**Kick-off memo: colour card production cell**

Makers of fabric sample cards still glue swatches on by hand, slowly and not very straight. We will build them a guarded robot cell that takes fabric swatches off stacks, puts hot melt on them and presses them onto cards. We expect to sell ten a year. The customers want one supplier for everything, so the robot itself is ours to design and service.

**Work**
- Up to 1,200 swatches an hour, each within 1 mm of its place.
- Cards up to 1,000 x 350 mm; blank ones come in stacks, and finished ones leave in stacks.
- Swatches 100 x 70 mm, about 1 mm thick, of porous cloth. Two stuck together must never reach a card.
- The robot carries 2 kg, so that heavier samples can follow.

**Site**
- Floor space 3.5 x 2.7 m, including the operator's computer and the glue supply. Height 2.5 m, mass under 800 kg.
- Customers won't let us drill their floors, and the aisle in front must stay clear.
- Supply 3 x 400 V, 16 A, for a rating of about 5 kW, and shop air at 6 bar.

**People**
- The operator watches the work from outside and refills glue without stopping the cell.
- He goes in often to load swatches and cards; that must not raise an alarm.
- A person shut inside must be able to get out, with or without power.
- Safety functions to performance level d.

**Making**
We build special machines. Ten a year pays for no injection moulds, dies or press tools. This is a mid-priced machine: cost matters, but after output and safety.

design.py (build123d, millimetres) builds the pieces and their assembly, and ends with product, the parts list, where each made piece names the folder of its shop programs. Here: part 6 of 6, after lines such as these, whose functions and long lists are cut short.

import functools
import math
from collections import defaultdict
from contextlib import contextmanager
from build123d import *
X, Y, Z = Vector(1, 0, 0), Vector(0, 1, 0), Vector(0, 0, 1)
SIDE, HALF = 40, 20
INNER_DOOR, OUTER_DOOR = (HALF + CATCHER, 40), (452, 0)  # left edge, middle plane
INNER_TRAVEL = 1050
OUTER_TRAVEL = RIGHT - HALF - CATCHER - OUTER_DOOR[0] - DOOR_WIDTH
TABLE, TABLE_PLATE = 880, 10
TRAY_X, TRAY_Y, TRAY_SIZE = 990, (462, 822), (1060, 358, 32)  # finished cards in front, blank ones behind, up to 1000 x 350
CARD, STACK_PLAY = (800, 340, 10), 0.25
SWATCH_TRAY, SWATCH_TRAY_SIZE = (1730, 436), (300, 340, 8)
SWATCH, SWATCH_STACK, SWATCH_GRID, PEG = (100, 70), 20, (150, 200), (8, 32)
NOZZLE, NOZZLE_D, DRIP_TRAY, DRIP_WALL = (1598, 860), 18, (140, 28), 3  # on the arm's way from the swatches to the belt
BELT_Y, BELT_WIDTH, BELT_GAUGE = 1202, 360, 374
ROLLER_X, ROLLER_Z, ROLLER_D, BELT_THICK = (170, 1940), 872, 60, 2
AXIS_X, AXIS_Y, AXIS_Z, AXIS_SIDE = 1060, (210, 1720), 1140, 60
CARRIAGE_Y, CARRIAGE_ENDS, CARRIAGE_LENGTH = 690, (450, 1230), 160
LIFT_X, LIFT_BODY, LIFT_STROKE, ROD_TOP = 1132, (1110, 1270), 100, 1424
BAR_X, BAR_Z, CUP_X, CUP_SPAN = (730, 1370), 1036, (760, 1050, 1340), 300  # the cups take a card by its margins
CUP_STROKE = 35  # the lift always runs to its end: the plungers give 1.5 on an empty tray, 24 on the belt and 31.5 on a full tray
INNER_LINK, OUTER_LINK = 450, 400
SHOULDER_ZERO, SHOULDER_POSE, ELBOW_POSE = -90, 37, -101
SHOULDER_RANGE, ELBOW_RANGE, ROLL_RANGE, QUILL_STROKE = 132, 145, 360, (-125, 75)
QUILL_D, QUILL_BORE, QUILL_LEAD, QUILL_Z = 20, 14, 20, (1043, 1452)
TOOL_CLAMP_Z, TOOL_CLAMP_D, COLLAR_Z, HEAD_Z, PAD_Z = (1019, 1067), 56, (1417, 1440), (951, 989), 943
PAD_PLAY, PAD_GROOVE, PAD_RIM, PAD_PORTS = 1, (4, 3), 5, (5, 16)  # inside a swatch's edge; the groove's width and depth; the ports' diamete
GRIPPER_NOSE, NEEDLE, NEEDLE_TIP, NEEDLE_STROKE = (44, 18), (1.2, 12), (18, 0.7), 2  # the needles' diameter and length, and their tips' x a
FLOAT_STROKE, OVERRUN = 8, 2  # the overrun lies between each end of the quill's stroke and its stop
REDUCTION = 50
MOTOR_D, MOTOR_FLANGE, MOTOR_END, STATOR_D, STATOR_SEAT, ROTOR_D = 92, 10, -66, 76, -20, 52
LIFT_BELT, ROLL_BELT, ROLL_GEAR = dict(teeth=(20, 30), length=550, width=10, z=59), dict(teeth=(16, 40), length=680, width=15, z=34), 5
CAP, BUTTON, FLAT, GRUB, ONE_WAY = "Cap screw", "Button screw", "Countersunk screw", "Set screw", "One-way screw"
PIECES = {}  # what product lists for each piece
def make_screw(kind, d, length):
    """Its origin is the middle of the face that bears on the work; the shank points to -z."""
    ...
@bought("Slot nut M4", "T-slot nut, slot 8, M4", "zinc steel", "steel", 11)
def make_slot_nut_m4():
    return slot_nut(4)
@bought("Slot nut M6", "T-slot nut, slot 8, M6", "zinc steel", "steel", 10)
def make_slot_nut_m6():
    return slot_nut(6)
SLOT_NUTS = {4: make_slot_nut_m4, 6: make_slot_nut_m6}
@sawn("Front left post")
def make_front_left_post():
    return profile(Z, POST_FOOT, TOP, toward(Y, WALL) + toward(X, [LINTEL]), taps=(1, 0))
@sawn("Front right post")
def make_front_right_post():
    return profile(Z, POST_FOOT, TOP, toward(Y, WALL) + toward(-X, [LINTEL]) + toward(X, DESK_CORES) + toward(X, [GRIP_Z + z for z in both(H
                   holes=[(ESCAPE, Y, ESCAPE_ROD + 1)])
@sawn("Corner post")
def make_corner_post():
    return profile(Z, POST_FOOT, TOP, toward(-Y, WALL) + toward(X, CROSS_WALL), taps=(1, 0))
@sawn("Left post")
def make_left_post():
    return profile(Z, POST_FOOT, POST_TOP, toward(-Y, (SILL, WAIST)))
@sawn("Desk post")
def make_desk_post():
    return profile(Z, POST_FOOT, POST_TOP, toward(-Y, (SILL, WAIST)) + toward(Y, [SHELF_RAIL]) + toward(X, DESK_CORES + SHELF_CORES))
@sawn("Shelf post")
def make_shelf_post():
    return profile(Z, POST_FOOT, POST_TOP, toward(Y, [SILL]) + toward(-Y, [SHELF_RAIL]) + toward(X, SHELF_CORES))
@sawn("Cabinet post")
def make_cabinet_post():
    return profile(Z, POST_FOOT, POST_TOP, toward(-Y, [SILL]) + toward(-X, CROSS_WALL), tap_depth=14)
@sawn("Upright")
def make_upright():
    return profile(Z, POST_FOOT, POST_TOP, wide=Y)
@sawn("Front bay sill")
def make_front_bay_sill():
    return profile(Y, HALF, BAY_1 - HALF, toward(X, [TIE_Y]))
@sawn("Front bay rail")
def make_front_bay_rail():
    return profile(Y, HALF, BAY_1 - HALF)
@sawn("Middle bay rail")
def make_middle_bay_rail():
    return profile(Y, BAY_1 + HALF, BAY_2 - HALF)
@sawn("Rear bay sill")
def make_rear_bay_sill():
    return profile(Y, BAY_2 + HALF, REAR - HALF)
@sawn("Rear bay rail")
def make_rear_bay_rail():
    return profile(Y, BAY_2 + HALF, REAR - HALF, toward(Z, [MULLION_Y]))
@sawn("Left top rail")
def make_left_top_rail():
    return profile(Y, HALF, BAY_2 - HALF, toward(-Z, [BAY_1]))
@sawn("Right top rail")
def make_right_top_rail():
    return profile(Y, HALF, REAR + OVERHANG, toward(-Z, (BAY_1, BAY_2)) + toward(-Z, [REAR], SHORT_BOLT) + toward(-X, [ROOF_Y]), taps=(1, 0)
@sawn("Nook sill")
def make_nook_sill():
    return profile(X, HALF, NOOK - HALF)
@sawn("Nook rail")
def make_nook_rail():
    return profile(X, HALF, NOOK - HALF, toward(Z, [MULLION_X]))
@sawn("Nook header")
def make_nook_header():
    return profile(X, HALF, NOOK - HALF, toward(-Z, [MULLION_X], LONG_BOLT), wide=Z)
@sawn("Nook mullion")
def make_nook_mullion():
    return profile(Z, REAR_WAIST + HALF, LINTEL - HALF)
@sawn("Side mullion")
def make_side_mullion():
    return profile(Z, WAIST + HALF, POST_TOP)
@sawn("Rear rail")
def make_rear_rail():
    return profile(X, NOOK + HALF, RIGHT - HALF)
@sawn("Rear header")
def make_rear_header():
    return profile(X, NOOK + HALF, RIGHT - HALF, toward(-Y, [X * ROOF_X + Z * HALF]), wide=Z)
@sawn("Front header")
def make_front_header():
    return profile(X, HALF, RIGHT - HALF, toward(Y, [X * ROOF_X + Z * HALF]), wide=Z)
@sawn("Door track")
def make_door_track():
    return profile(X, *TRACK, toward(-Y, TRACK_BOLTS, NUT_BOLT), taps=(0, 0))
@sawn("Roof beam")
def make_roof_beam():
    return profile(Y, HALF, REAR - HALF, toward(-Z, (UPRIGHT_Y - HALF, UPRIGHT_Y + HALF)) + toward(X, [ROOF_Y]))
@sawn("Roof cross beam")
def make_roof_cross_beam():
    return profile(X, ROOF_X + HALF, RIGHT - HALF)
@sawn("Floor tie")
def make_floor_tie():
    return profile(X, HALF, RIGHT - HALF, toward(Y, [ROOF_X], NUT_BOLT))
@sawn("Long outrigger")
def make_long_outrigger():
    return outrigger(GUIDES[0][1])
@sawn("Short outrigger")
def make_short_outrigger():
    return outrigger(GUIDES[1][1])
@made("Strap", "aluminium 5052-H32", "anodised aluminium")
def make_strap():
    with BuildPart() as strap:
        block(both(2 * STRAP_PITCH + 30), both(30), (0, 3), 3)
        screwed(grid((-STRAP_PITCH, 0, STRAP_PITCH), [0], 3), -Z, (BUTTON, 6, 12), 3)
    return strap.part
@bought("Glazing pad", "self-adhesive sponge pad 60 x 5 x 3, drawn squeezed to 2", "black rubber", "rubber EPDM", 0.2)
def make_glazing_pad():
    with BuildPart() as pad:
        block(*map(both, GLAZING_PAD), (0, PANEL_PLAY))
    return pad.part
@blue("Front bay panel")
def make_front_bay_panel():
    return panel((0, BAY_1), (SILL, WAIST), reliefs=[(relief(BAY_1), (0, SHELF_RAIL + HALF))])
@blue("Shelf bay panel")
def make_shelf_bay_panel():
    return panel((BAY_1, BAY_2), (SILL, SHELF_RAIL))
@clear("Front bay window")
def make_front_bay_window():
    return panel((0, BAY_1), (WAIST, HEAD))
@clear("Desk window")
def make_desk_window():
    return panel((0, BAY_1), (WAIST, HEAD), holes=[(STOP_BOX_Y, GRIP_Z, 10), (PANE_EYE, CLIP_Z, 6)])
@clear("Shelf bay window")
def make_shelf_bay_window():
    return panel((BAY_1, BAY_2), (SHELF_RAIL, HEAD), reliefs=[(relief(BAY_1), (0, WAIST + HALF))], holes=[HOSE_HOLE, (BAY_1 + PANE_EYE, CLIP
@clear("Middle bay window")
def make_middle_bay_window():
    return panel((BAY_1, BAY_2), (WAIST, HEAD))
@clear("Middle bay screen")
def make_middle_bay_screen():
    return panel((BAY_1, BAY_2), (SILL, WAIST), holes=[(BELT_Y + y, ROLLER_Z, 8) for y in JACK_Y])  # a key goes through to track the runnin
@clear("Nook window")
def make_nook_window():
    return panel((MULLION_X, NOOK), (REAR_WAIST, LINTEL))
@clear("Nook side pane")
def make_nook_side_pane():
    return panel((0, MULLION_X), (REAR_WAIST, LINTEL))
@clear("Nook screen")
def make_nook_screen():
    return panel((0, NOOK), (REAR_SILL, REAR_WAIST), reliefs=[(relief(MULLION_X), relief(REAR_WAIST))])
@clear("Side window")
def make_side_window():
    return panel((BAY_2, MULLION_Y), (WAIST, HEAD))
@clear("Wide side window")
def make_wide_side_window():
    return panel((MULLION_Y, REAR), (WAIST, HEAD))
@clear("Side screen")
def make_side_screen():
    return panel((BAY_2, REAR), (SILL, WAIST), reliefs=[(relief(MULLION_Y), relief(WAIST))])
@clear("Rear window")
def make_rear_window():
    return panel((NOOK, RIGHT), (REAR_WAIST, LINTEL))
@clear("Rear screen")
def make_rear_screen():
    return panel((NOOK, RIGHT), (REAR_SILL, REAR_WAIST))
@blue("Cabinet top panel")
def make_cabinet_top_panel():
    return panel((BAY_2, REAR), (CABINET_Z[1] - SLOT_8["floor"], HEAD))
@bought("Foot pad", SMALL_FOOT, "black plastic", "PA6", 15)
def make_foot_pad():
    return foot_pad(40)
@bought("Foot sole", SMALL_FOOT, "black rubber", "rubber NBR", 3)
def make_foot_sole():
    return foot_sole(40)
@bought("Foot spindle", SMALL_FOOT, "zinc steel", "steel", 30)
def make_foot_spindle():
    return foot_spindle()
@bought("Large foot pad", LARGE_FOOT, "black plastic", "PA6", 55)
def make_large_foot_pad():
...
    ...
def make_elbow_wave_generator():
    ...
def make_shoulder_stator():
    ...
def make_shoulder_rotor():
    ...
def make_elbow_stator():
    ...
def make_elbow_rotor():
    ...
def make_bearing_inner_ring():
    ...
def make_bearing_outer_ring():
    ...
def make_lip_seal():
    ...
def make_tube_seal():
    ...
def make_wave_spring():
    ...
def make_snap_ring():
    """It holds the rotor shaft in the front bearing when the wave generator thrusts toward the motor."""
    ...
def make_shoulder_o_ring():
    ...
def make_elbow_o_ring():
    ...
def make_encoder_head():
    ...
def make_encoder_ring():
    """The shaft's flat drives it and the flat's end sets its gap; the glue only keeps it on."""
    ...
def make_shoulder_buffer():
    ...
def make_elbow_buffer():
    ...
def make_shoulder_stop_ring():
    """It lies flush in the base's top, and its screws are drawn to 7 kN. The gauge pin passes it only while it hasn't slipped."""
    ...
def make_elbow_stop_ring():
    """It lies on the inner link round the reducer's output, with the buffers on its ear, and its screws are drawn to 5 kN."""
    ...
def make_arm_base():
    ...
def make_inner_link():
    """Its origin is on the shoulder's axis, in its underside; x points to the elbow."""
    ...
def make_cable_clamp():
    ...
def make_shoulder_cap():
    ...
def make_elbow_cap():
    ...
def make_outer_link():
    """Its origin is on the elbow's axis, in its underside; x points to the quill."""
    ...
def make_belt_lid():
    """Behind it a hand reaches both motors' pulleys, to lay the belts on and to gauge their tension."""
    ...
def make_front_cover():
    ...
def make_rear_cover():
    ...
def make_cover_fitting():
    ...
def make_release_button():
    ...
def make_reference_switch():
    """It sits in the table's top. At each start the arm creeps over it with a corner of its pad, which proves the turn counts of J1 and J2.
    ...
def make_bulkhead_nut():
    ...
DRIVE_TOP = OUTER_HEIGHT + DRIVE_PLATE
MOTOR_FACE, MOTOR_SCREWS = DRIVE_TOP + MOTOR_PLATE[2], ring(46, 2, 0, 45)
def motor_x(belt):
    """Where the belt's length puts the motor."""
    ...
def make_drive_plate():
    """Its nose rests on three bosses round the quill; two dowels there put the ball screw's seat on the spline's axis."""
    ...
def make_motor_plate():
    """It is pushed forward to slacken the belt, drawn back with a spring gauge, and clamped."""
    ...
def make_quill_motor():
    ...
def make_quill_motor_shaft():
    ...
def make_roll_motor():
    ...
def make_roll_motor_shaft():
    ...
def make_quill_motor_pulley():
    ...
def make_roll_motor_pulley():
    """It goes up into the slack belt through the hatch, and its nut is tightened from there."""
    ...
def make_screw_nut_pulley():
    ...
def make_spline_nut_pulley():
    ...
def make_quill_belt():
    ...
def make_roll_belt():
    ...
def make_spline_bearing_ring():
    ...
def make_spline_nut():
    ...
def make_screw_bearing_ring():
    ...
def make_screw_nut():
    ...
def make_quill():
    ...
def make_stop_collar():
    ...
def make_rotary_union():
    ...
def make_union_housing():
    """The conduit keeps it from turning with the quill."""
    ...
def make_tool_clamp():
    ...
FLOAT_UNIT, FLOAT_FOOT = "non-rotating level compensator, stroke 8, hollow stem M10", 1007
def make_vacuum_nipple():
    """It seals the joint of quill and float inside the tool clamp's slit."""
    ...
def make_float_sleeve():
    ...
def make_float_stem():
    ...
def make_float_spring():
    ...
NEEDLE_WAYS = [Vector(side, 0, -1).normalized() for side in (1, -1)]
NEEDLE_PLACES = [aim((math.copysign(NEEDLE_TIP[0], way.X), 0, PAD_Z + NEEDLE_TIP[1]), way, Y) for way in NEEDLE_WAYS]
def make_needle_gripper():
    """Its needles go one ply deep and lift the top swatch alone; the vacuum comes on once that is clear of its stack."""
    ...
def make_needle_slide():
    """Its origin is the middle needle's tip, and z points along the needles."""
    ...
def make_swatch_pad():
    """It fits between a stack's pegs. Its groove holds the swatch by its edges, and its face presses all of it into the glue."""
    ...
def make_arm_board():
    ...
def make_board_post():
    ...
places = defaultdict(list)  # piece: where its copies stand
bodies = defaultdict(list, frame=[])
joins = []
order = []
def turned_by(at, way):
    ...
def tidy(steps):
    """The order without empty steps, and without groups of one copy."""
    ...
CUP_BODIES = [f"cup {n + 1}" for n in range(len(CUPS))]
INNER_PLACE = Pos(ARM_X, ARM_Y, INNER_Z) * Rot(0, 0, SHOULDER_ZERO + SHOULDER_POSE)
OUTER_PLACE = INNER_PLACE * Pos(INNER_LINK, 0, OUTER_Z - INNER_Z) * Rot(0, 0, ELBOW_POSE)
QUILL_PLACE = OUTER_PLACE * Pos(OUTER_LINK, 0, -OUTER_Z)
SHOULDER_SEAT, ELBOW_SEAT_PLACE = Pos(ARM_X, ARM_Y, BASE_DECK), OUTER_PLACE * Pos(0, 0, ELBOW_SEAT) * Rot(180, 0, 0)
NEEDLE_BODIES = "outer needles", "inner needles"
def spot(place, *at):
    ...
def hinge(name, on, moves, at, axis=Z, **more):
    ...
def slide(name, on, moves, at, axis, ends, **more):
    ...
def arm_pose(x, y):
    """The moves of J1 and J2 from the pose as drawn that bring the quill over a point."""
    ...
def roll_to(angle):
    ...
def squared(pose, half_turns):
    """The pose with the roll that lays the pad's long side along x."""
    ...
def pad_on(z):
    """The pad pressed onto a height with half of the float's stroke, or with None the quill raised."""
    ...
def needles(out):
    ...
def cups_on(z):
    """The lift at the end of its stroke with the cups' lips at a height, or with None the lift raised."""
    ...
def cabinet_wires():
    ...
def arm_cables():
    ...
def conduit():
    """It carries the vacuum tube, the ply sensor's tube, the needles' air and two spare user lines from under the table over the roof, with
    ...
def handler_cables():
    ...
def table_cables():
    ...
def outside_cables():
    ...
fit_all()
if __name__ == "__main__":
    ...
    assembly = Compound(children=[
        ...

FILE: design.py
        places["Right bearer"][0] * make_right_bearer(),  # Right bearer-1
        *[at * make_stand_bearer() for at in places["Stand bearer"]],  # Stand bearer
        places["Front joist"][0] * make_front_joist(),  # Front joist-1
        places["Middle joist"][0] * make_middle_joist(),  # Middle joist-1
        places["Rear joist"][0] * make_rear_joist(),  # Rear joist-1
        places["Wing joist"][0] * make_wing_joist(),  # Wing joist-1
        places["Left frame tie"][0] * make_left_frame_tie(),  # Left frame tie-1
        places["Right frame tie"][0] * make_right_frame_tie(),  # Right frame tie-1
        places["Front frame tie"][0] * make_front_frame_tie(),  # Front frame tie-1
        *[at * make_cable_tray() for at in places["Cable tray"]],  # Cable tray
        *[at * make_left_stand_leg() for at in places["Left stand leg"]],  # Left stand leg
        *[at * make_right_stand_leg() for at in places["Right stand leg"]],  # Right stand leg
        *[at * make_stand_brace() for at in places["Stand brace"]],  # Stand brace
        *[at * make_wide_stand_brace() for at in places["Wide stand brace"]],  # Wide stand brace
        places["Arm plate"][0] * make_arm_plate(),  # Arm plate-1
        places["Dowel"][0] * make_dowel(),  # Dowel-1
        *[at * make_small_dowel() for at in places["Small dowel"]],  # Small dowel
        *[at * make_clocking_pin() for at in places["Clocking pin"]],  # Clocking pin
        places["Diamond pin"][0] * make_diamond_pin(),  # Diamond pin-1
        places["Socket plate"][0] * make_socket_plate(),  # Socket plate-1
        places["Backup battery"][0] * make_backup_battery(),  # Backup battery-1
        places["Arm socket"][0] * make_arm_socket(),  # Arm socket-1
        places["Table top"][0] * make_table_top(),  # Table top-1
        places["Base cover"][0] * make_base_cover(),  # Base cover-1
        places["Table apron"][0] * make_table_apron(),  # Table apron-1
        places["Left service panel"][0] * make_left_service_panel(),  # Left service panel-1
        places["Right service panel"][0] * make_right_service_panel(),  # Right service panel-1
        *[at * make_seam_strip() for at in places["Seam strip"]],  # Seam strip
        places["Apron strip"][0] * make_apron_strip(),  # Apron strip-1
        *[at * make_card_tray() for at in places["Card tray"]],  # Card tray
        places["Card stack"][0] * make_card_stack(),  # Card stack-1
        *[at * make_corner_stop() for at in places["Corner stop"]],  # Corner stop
        places["Swatch tray"][0] * make_swatch_tray(),  # Swatch tray-1
        *[at * make_peg() for at in places["Peg"]],  # Peg
        *[at * make_pink_swatches() for at in places["Pink swatches"]],  # Pink swatches
        *[at * make_cream_swatches() for at in places["Cream swatches"]],  # Cream swatches
        places["Drip tray"][0] * make_drip_tray(),  # Drip tray-1
        places["Nozzle guard"][0] * make_nozzle_guard(),  # Nozzle guard-1
        places["Reject tray"][0] * make_reject_tray(),  # Reject tray-1
        places["Glue shield"][0] * make_glue_shield(),  # Glue shield-1
        places["Glue head insulator"][0] * make_glue_head_insulator(),  # Glue head insulator-1
        places["Glue head"][0] * make_glue_head(),  # Glue head-1
        places["Nozzle O-ring"][0] * make_nozzle_o_ring(),  # Nozzle O-ring-1
        places["Air panel"][0] * make_air_panel(),  # Air panel-1
        places["Air regulator"][0] * make_air_regulator(),  # Air regulator-1
        places["Ply sensor"][0] * make_ply_sensor(),  # Ply sensor-1
        places["Valve block"][0] * make_valve_block(),  # Valve block-1
        *[at * make_ejector() for at in places["Ejector"]],  # Ejector
        places["Blower"][0] * make_blower(),  # Blower-1
        places["Front belt side"][0] * make_front_belt_side(),  # Front belt side-1
        places["Rear belt side"][0] * make_rear_belt_side(),  # Rear belt side-1
        *[at * make_take_up_block() for at in places["Take-up block"]],  # Take-up block
        places["Vacuum platen"][0] * make_vacuum_platen(),  # Vacuum platen-1
        places["Vacuum elbow"][0] * make_vacuum_elbow(),  # Vacuum elbow-1
        places["Motor roller stator"][0] * make_motor_roller_stator(),  # Motor roller stator-1
        places["Motor roller tube"][0] * make_motor_roller_tube(),  # Motor roller tube-1
        places["Idler axle"][0] * make_idler_axle(),  # Idler axle-1
        places["Idler tube"][0] * make_idler_tube(),  # Idler tube-1
        places["Card belt"][0] * make_card_belt(),  # Card belt-1
        places["Handler leg"][0] * make_handler_leg(),  # Handler leg-1
        places["Rear handler leg"][0] * make_rear_handler_leg(),  # Rear handler leg-1
        places["Handler bearer"][0] * make_handler_bearer(),  # Handler bearer-1
        places["Axis seat"][0] * make_axis_seat(),  # Axis seat-1
        places["Axis bracket"][0] * make_axis_bracket(),  # Axis bracket-1
        places["Transfer axis"][0] * make_transfer_axis(),  # Transfer axis-1
        places["Transfer motor"][0] * make_transfer_motor(),  # Transfer motor-1
        places["Transfer carriage"][0] * make_transfer_carriage(),  # Transfer carriage-1
        places["Handler valve"][0] * make_handler_valve(),  # Handler valve-1
        places["Lift plate"][0] * make_lift_plate(),  # Lift plate-1
        places["Lift cylinder"][0] * make_lift_cylinder(),  # Lift cylinder-1
        places["Lift rods"][0] * make_lift_rods(),  # Lift rods-1
        places["Suction bar"][0] * make_suction_bar(),  # Suction bar-1
        *[at * make_cup_arm() for at in places["Cup arm"]],  # Cup arm
        *[at * make_plunger_sleeve() for at in places["Plunger sleeve"]],  # Plunger sleeve
        *[at * make_plunger_rod() for at in places["Plunger rod"]],  # Plunger rod
        *[at * make_card_suction_cup() for at in places["Card suction cup"]],  # Card suction cup
        places["Shoulder motor housing"][0] * make_shoulder_motor_housing(),  # Shoulder motor housing-1
        places["Elbow motor housing"][0] * make_elbow_motor_housing(),  # Elbow motor housing-1
        *[at * make_motor_end_cap() for at in places["Motor end cap"]],  # Motor end cap
        *[at * make_rotor_shaft() for at in places["Rotor shaft"]],  # Rotor shaft
        places["Shoulder cable tube"][0] * make_shoulder_cable_tube(),  # Shoulder cable tube-1
        places["Elbow cable tube"][0] * make_elbow_cable_tube(),  # Elbow cable tube-1
        places["Shoulder flexspline"][0] * make_shoulder_flexspline(),  # Shoulder flexspline-1
        places["Shoulder circular spline"][0] * make_shoulder_circular_spline(),  # Shoulder circular spline-1
        places["Shoulder wave generator"][0] * make_shoulder_wave_generator(),  # Shoulder wave generator-1
        places["Elbow flexspline"][0] * make_elbow_flexspline(),  # Elbow flexspline-1
        places["Elbow circular spline"][0] * make_elbow_circular_spline(),  # Elbow circular spline-1
        places["Elbow wave generator"][0] * make_elbow_wave_generator(),  # Elbow wave generator-1
        places["Shoulder stator"][0] * make_shoulder_stator(),  # Shoulder stator-1
        places["Shoulder rotor"][0] * make_shoulder_rotor(),  # Shoulder rotor-1
        places["Elbow stator"][0] * make_elbow_stator(),  # Elbow stator-1
        places["Elbow rotor"][0] * make_elbow_rotor(),  # Elbow rotor-1
        *[at * make_bearing_inner_ring() for at in places["Bearing inner ring"]],  # Bearing inner ring
        *[at * make_bearing_outer_ring() for at in places["Bearing outer ring"]],  # Bearing outer ring
        *[at * make_lip_seal() for at in places["Lip seal"]],  # Lip seal
        *[at * make_tube_seal() for at in places["Tube seal"]],  # Tube seal
        *[at * make_wave_spring() for at in places["Wave spring"]],  # Wave spring
        *[at * make_snap_ring() for at in places["Snap ring"]],  # Snap ring
        places["Shoulder O-ring"][0] * make_shoulder_o_ring(),  # Shoulder O-ring-1
        places["Elbow O-ring"][0] * make_elbow_o_ring(),  # Elbow O-ring-1
        *[at * make_encoder_head() for at in places["Encoder head"]],  # Encoder head
        *[at * make_encoder_ring() for at in places["Encoder ring"]],  # Encoder ring
        *[at * make_shoulder_buffer() for at in places["Shoulder buffer"]],  # Shoulder buffer
        *[at * make_elbow_buffer() for at in places["Elbow buffer"]],  # Elbow buffer
        places["Shoulder stop ring"][0] * make_shoulder_stop_ring(),  # Shoulder stop ring-1
        places["Elbow stop ring"][0] * make_elbow_stop_ring(),  # Elbow stop ring-1
        places["Arm base"][0] * make_arm_base(),  # Arm base-1
        places["Inner link"][0] * make_inner_link(),  # Inner link-1
        places["Cable clamp"][0] * make_cable_clamp(),  # Cable clamp-1
        places["Shoulder cap"][0] * make_shoulder_cap(),  # Shoulder cap-1
        places["Elbow cap"][0] * make_elbow_cap(),  # Elbow cap-1
        places["Outer link"][0] * make_outer_link(),  # Outer link-1

        places["Belt lid"][0] * make_belt_lid(),  # Belt lid-1
        places["Front cover"][0] * make_front_cover(),  # Front cover-1
        places["Rear cover"][0] * make_rear_cover(),  # Rear cover-1
        *[at * make_cover_fitting() for at in places["Cover fitting"]],  # Cover fitting
        places["Release button"][0] * make_release_button(),  # Release button-1
        places["Reference switch"][0] * make_reference_switch(),  # Reference switch-1
        *[at * make_bulkhead_nut() for at in places["Bulkhead nut"]],  # Bulkhead nut
        places["Drive plate"][0] * make_drive_plate(),  # Drive plate-1
        *[at * make_motor_plate() for at in places["Motor plate"]],  # Motor plate
        places["Quill motor"][0] * make_quill_motor(),  # Quill motor-1
        places["Quill motor shaft"][0] * make_quill_motor_shaft(),  # Quill motor shaft-1
        places["Roll motor"][0] * make_roll_motor(),  # Roll motor-1
        places["Roll motor shaft"][0] * make_roll_motor_shaft(),  # Roll motor shaft-1
        places["Quill motor pulley"][0] * make_quill_motor_pulley(),  # Quill motor pulley-1
        places["Roll motor pulley"][0] * make_roll_motor_pulley(),  # Roll motor pulley-1
        places["Screw nut pulley"][0] * make_screw_nut_pulley(),  # Screw nut pulley-1
        places["Spline nut pulley"][0] * make_spline_nut_pulley(),  # Spline nut pulley-1
        places["Quill belt"][0] * make_quill_belt(),  # Quill belt-1
        places["Roll belt"][0] * make_roll_belt(),  # Roll belt-1
        places["Spline bearing ring"][0] * make_spline_bearing_ring(),  # Spline bearing ring-1
        places["Spline nut"][0] * make_spline_nut(),  # Spline nut-1
        places["Screw bearing ring"][0] * make_screw_bearing_ring(),  # Screw bearing ring-1
        places["Screw nut"][0] * make_screw_nut(),  # Screw nut-1
        places["Quill"][0] * make_quill(),  # Quill-1
        places["Stop collar"][0] * make_stop_collar(),  # Stop collar-1
        places["Rotary union"][0] * make_rotary_union(),  # Rotary union-1
        places["Union housing"][0] * make_union_housing(),  # Union housing-1
        places["Tool clamp"][0] * make_tool_clamp(),  # Tool clamp-1
        places["Vacuum nipple"][0] * make_vacuum_nipple(),  # Vacuum nipple-1
        places["Float sleeve"][0] * make_float_sleeve(),  # Float sleeve-1
        places["Float stem"][0] * make_float_stem(),  # Float stem-1
        places["Float spring"][0] * make_float_spring(),  # Float spring-1
        places["Needle gripper"][0] * make_needle_gripper(),  # Needle gripper-1
        *[at * make_needle_slide() for at in places["Needle slide"]],  # Needle slide
        places["Swatch pad"][0] * make_swatch_pad(),  # Swatch pad-1
        places["Arm board"][0] * make_arm_board(),  # Arm board-1
        *[at * make_board_post() for at in places["Board post"]],  # Board post
        *[at * make_screw(BUTTON, 4, 6) for at in places["Button screw M4x6"]],  # Button screw M4x6
        *[at * make_screw(BUTTON, 4, 8) for at in places["Button screw M4x8"]],  # Button screw M4x8
        *[at * make_screw(BUTTON, 4, 10) for at in places["Button screw M4x10"]],  # Button screw M4x10
        *[at * make_screw(BUTTON, 4, 12) for at in places["Button screw M4x12"]],  # Button screw M4x12
        *[at * make_screw(BUTTON, 4, 14) for at in places["Button screw M4x14"]],  # Button screw M4x14
        *[at * make_screw(BUTTON, 5, 20) for at in places["Button screw M5x20"]],  # Button screw M5x20
        *[at * make_screw(BUTTON, 6, 10) for at in places["Button screw M6x10"]],  # Button screw M6x10
        *[at * make_screw(BUTTON, 6, 12) for at in places["Button screw M6x12"]],  # Button screw M6x12
        *[at * make_screw(BUTTON, 6, 14) for at in places["Button screw M6x14"]],  # Button screw M6x14
        *[at * make_screw(BUTTON, 6, 35) for at in places["Button screw M6x35"]],  # Button screw M6x35
        *[at * make_screw(BUTTON, 6, 45) for at in places["Button screw M6x45"]],  # Button screw M6x45
        *[at * make_screw(BUTTON, 6, 55) for at in places["Button screw M6x55"]],  # Button screw M6x55
        *[at * make_screw(BUTTON, 8, 16) for at in places["Button screw M8x16"]],  # Button screw M8x16
        *[at * make_screw(BUTTON, 8, 40) for at in places["Button screw M8x40"]],  # Button screw M8x40
        *[at * make_screw(BUTTON, 8, 45) for at in places["Button screw M8x45"]],  # Button screw M8x45
        *[at * make_screw(BUTTON, 8, 55) for at in places["Button screw M8x55"]],  # Button screw M8x55
        *[at * make_screw(BUTTON, 8, 90) for at in places["Button screw M8x90"]],  # Button screw M8x90
        *[at * make_screw(CAP, 3, 6) for at in places["Cap screw M3x6"]],  # Cap screw M3x6
        *[at * make_screw(CAP, 3, 10) for at in places["Cap screw M3x10"]],  # Cap screw M3x10
        *[at * make_screw(CAP, 3, 16) for at in places["Cap screw M3x16"]],  # Cap screw M3x16
        *[at * make_screw(CAP, 3, 20) for at in places["Cap screw M3x20"]],  # Cap screw M3x20
        *[at * make_screw(CAP, 4, 10) for at in places["Cap screw M4x10"]],  # Cap screw M4x10
        *[at * make_screw(CAP, 4, 12) for at in places["Cap screw M4x12"]],  # Cap screw M4x12
        *[at * make_screw(CAP, 4, 14) for at in places["Cap screw M4x14"]],  # Cap screw M4x14
        *[at * make_screw(CAP, 4, 16) for at in places["Cap screw M4x16"]],  # Cap screw M4x16
        *[at * make_screw(CAP, 4, 20) for at in places["Cap screw M4x20"]],  # Cap screw M4x20
        *[at * make_screw(CAP, 4, 35) for at in places["Cap screw M4x35"]],  # Cap screw M4x35
        *[at * make_screw(CAP, 4, 45) for at in places["Cap screw M4x45"]],  # Cap screw M4x45
        *[at * make_screw(CAP, 5, 20) for at in places["Cap screw M5x20"]],  # Cap screw M5x20
        *[at * make_screw(CAP, 5, 25) for at in places["Cap screw M5x25"]],  # Cap screw M5x25
        *[at * make_screw(CAP, 5, 40) for at in places["Cap screw M5x40"]],  # Cap screw M5x40
        *[at * make_screw(CAP, 6, 20) for at in places["Cap screw M6x20"]],  # Cap screw M6x20
        *[at * make_screw(CAP, 6, 60) for at in places["Cap screw M6x60"]],  # Cap screw M6x60
        *[at * make_screw(CAP, 8, 35) for at in places["Cap screw M8x35"]],  # Cap screw M8x35
        *[at * make_screw(CAP, 10, 16) for at in places["Cap screw M10x16"]],  # Cap screw M10x16
        *[at * make_screw(FLAT, 4, 16) for at in places["Countersunk screw M4x16"]],  # Countersunk screw M4x16
        *[at * make_screw(FLAT, 6, 16) for at in places["Countersunk screw M6x16"]],  # Countersunk screw M6x16
        *[at * make_screw(FLAT, 6, 20) for at in places["Countersunk screw M6x20"]],  # Countersunk screw M6x20
        *[at * make_screw(FLAT, 6, 35) for at in places["Countersunk screw M6x35"]],  # Countersunk screw M6x35
        *[at * make_screw(FLAT, 6, 60) for at in places["Countersunk screw M6x60"]],  # Countersunk screw M6x60
        *[at * make_screw(FLAT, 8, 25) for at in places["Countersunk screw M8x25"]],  # Countersunk screw M8x25
        *[at * make_screw(FLAT, 8, 45) for at in places["Countersunk screw M8x45"]],  # Countersunk screw M8x45
        *[at * make_screw(ONE_WAY, 4, 45) for at in places["One-way screw M4x45"]],  # One-way screw M4x45
        *[at * make_screw(ONE_WAY, 6, 35) for at in places["One-way screw M6x35"]],  # One-way screw M6x35
        places["Set screw M4x5"][0] * make_screw(GRUB, 4, 5),  # Set screw M4x5-1
        places["Set screw M4x6"][0] * make_screw(GRUB, 4, 6),  # Set screw M4x6-1
    ])

    over_stack = arm_pose(SWATCH_TRAY[0] + STACKS[2].X, SWATCH_TRAY[1] + STACKS[2].Y)
    product = {
        "name": "Colour card production cell with SCARA robot arm",
        "yearly": 10,

        "pieces": PIECES,
        "bodies": bodies,
        # Bearing rings sit on k5 seats, which are drawn at their nominal size
        # Every screw on the arm, the handler and the rollers goes in with medium thread lock, and the suction cups and the float's stem with thread sealant.
        "joins": joins,
        # The ranges are the arm's own; the controller's safely limited position keeps it off the guard, and its work zones off the handler and the table.
        # It reads both channels of the safety encoders on J1 and J2, and holds the arm to 250 mm/s until the reference switch has proved their turn counts.
        # J1 and J2 are mastered on their gauge pins, J3 on its stop collar, and J4 with the tool clamp's slit along the outer link.
        "joints": [
            hinge("J1", "frame", "inner link", spot(INNER_PLACE, 0, 0, 0), range=[-SHOULDER_RANGE - SHOULDER_POSE, SHOULDER_RANGE - SHOULDER_POSE]),
            hinge("J2", "inner link", "outer link", spot(OUTER_PLACE, 0, 0, 0), range=[-ELBOW_RANGE - ELBOW_POSE, ELBOW_RANGE - ELBOW_POSE]),
            hinge("J4", "outer link", "spline nut", spot(OUTER_PLACE, OUTER_LINK, 0, 0), range=[-ROLL_RANGE, ROLL_RANGE]),
            slide("J3", "spline nut", "quill", spot(OUTER_PLACE, OUTER_LINK, 0, 0), Z, [QUILL_STROKE[0] - OVERRUN, QUILL_STROKE[1] + OVERRUN]),  # from stop to stop; the controller uses 200
            slide("float", "quill", "float", spot(QUILL_PLACE, 0, 0, FLOAT_FOOT), Z, [0, FLOAT_STROKE]),
            *[slide(body, "float", body, spot(QUILL_PLACE * at, 0, 0, -NEEDLE[1]), turned_by(QUILL_PLACE, way), [0, NEEDLE_STROKE]) for body, at, way in zip(NEEDLE_BODIES, NEEDLE_PLACES, NEEDLE_WAYS)],
            hinge("union", "quill", "union", spot(QUILL_PLACE, 0, 0, QUILL_Z[1] + 12)),
            hinge("shoulder rotor", "frame", "shoulder rotor", spot(SHOULDER_SEAT, 0, 0, STATOR_SEAT)),
            hinge("elbow rotor", "outer link", "elbow rotor", spot(ELBOW_SEAT_PLACE, 0, 0, STATOR_SEAT)),
            hinge("screw nut", "outer link", "screw nut", spot(OUTER_PLACE, OUTER_LINK, 0, DRIVE_TOP)),
            hinge("quill rotor", "outer link", "quill rotor", spot(OUTER_PLACE, motor_x(LIFT_BELT), 0, MOTOR_FACE)),
            hinge("roll rotor", "outer link", "roll rotor", spot(OUTER_PLACE, motor_x(ROLL_BELT), 0, MOTOR_FACE)),
            slide("card transfer", "frame", "carriage", [AXIS_FACE, CARRIAGE_Y, AXIS_Z], Y, [y - CARRIAGE_Y for y in CARRIAGE_ENDS]),
            slide("card lift", "carriage", "lift", [LIFT_X, CARRIAGE_Y, LIFT_BODY[0]], Z, [-LIFT_STROKE, 0]),
            *[slide(body, "lift", body, [at.X, CARRIAGE_Y + at.Y, PLUNGER_HEAD[0]], Z, [0, CUP_STROKE]) for body, at in zip(CUP_BODIES, CUPS)],
            hinge("belt", "frame", "motor roller", [ROLLER_X[1], BELT_Y, ROLLER_Z], Y),
            hinge("idler", "frame", "idler", [ROLLER_X[0], BELT_Y, ROLLER_Z], Y),
            slide("outer door", "frame", "outer door", [*OUTER_DOOR, TRACK_FACE], X, [0, OUTER_TRAVEL]),
            slide("inner door", "frame", "inner door", [*INNER_DOOR, TRACK_FACE], X, [0, INNER_TRAVEL], after={"outer door": OUTER_TRAVEL}),
            hinge("cabinet door", "frame", "cabinet door", spot(CABINET_PLACE, HINGE.X, HINGE_Y[0] + KNUCKLE[1], HINGE.Z), range=[0, DOOR_SWING]),
            hinge("cabinet lock", "cabinet door", "cabinet lock", spot(CABINET_PLACE, CABINET_LOCK.X, CABINET_LOCK.Y, CABINET_DEPTH - 5), X, range=[-90, 0], holds_by=["Cabinet lock-1", "Cabinet door-1"]),
        ],
        "couples": [
            {"follows": "shoulder rotor", "drive": "J1", "ratio": REDUCTION + 1, "between": ["Shoulder wave generator-1", "Shoulder circular spline-1"], "unit": True},
            {"follows": "elbow rotor", "drive": "J2", "ratio": -REDUCTION - 1, "between": ["Elbow wave generator-1", "Elbow circular spline-1"], "unit": True},
            {"follows": "screw nut", "drive": "J3", "ratio": -360 / QUILL_LEAD, "between": ["Screw nut-1", "Quill-1"], "unit": True},  # it also turns one to one with J4
            {"follows": "quill rotor", "drive": "screw nut", "between": ["Quill motor pulley-1", "Screw nut pulley-1"], "belt": "Quill belt-1"},
            {"follows": "roll rotor", "drive": "J4", "between": ["Roll motor pulley-1", "Spline nut pulley-1"], "belt": "Roll belt-1"},
            {"follows": "idler", "drive": "belt", "between": ["Idler tube-1", "Motor roller tube-1"], "belt": "Card belt-1"},
        ],
        "springs": [{"copy": "Float spring-1", "from": ["quill", spot(QUILL_PLACE, 0, 0, FLOAT_FOOT)], "to": ["float", spot(QUILL_PLACE, 0, 0, HEAD_Z[1])]}],
        "drives": [
            {"joint": "J1", "by": ["Shoulder stator-1", "Shoulder rotor-1"], "rated": 76, "peak": 160, "speed": 375},
            {"joint": "J2", "by": ["Elbow stator-1", "Elbow rotor-1"], "rated": 39, "peak": 80, "speed": 375},
            {"joint": "J3", "by": ["Quill motor-1", "Quill motor shaft-1"], "rated": 135, "peak": 400, "speed": 1100, "brake": True, "with": "J4"},
            {"joint": "J4", "by": ["Roll motor-1", "Roll motor shaft-1"], "rated": 3.4, "peak": 6, "speed": 2000, "brake": True},
            *[{"joint": body, "by": ["Needle gripper-1", f"Needle slide-{n + 1}"], "rated": 30, "peak": 30, "speed": 50} for n, body in enumerate(NEEDLE_BODIES)],
            {"joint": "card transfer", "by": ["Transfer axis-1", "Transfer carriage-1"], "rated": 245, "peak": 500, "speed": 500},
            {"joint": "card lift", "by": ["Lift cylinder-1", "Lift rods-1"], "rated": 115, "peak": 115, "speed": 300, "brake": True},
            {"joint": "belt", "by": ["Motor roller stator-1", "Motor roller tube-1"], "rated": 3, "peak": 6, "speed": 570},
        ],
        # The arm reaches 850 from J1 to its own pad; the second tool is the handler's.
        "tools": [{"on": "Swatch pad-1", "at": spot(QUILL_PLACE, 0, 0, PAD_Z), "payload_kg": 2},
                  {"on": "Suction bar-1", "at": [CUP_X[1], CARRIAGE_Y, BAR_Z - HALF], "payload_kg": 0.5}],
        # Rails: 3 x 400 V 16 A from the mains plug through the main switch to the breakers. Through the C16, the line filter and both contactors: 230 V 8 A
        #   for the arm controller and 230 V 3 A for the handler drive. On breakers of their own: the melter (230 V 12 A, C13), the PC (1 A, C6), the blower
        #   (2 A, C6) and the power supply (C6). Its 24 V 10 A go to the fuse block: 4 A through the fourth pole of both contactors to the belt driver, and 2 A
        #   each to the PLC, the safety relay, the Ethernet switch and the logic of both servo drives, which stays alive in a stop.
        #   The arm board makes 5 V 0.3 A from the controller's 24 V. The battery behind the base's hatch gives all four of the arm's encoders 3.6 V for their turn counts.
        # J1 (750 W, 13 A peak), J2 (400 W, 8 A), J3 and J4 (100 W, 3 A): the arm controller's drives, by the orange cable to the arm socket
        #   and one lead each through the hollow joints. J1's encoder: straight from the socket; the other three: RS-485 through the arm board.
        # The brakes of J3 and J4 (24 V 0.3 A each, on one plug): the arm board's MOSFET, switched by the controller or the release button.
        # Card transfer (400 W, 8 A peak) and its encoder: the handler drive, by two orange cables. Belt (24 V 4 A): the belt driver.
        # Valve block, ejectors with their vacuum switches, ply sensor, handler valve with the lift's reed switches, user lines, the blower's start input and the tower: the PLC,
        #   by one cable each from the terminal strip. Glue head and its thermostat: the melter, in the heated hose.
        # Camera, PC, PLC and arm controller meet at the Ethernet switch, which powers the camera; the PC finds the card's edges and tells the controller.
        #   It measures them from the belt's fence, which the camera sees beside the card, so that a sway of the roof drops out.
        # Reference switch: two channels to the arm controller, by its own cable.
        # Both stop buttons and both doors' locks: two channels each to the safety relay. At once it starts safe stop 1 in both servo drives, drops the dump valve,
        #   stops the melter's pump and tells the PLC; 0.5 s later it gives safe torque off and drops both contactors, and only then frees the locks.
        # Entry button: to the PLC, which ends the swatch, parks the arm and raises the relay's stop request. The relay gives safe torque off, stops belt, air and pump,
        #   and frees the locks with no alarm; with the doors shut again, the same button starts the cell where it stopped.
        # Back panel, cabinet door, guard, table, socket plate and both links have an earth lug each. The cabinet is cooled through its door's vent, with no fan.
        # A cable of several cores is one line; its plugs, its hidden ties and the slack behind the socket plate are left off
        "cables": [*cabinet_wires(), *arm_cables(), *conduit(), *handler_cables(), *table_cables(), *outside_cables()],
        "order": tidy(order),
        # The handler lays a blank card on the belt, the arm needles a swatch off its stack, has it sprayed and presses it on, and the handler stacks the finished card in the front tray
        "show": [
            {"move": {"outer door": OUTER_TRAVEL, "cabinet lock": -90, "card transfer": TRAY_Y[1] - CARRIAGE_Y, **squared(over_stack, -1)}, "seconds": 0.5},
            {"move": {**pad_on(TABLE + SWATCH_TRAY_SIZE[2] + SWATCH_STACK), **cups_on(TABLE + 1.5 + CARD[2])}, "seconds": 0.35},
            {"move": needles(True), "seconds": 0.1},
            {"move": {**pad_on(None), **cups_on(None)}, "seconds": 0.35},
            {"move": {**squared(arm_pose(*NOZZLE), -1), **needles(False), "card transfer": BELT_Y - CARRIAGE_Y}, "seconds": 0.8},
            {"move": {"J3": 0, **squared(arm_pose(*NOZZLE), 0), **cups_on(BED + BELT_THICK)}, "seconds": 0.35},
            {"move": {**pad_on(None), **cups_on(None)}, "seconds": 0.35},
            {"move": {**squared(arm_pose(1520, BELT_Y), -2), "belt": 360}, "seconds": 0.7},
            {"move": pad_on(BED + BELT_THICK), "seconds": 0.25},
            {"move": pad_on(None), "seconds": 0.25},
            {"move": {"J1": 0, "J2": 0, **roll_to(0), "belt": 0}, "seconds": 0.7},
            {"move": cups_on(BED + BELT_THICK), "seconds": 0.35},
            {"move": cups_on(None), "seconds": 0.35},
            {"move": {"card transfer": TRAY_Y[0] - CARRIAGE_Y}, "seconds": 1.5},
            {"move": cups_on(TABLE + 1.5), "seconds": 0.35},
        ],
        "beside": ["Mains plug-1"],
        "spec": {"grams": 700000, "volts": 400, "watts": 5000, "size": [3100, None, 2250],
                 "flows": [{"of": "air", "bar": 1, "in": spot(QUILL_PLACE, 0, PAD_PORTS[1], PAD_Z + 5), "out": spot(QUILL_PLACE, 0, 0, QUILL_Z[1] + 36), "bore": 2.5}]},
    }
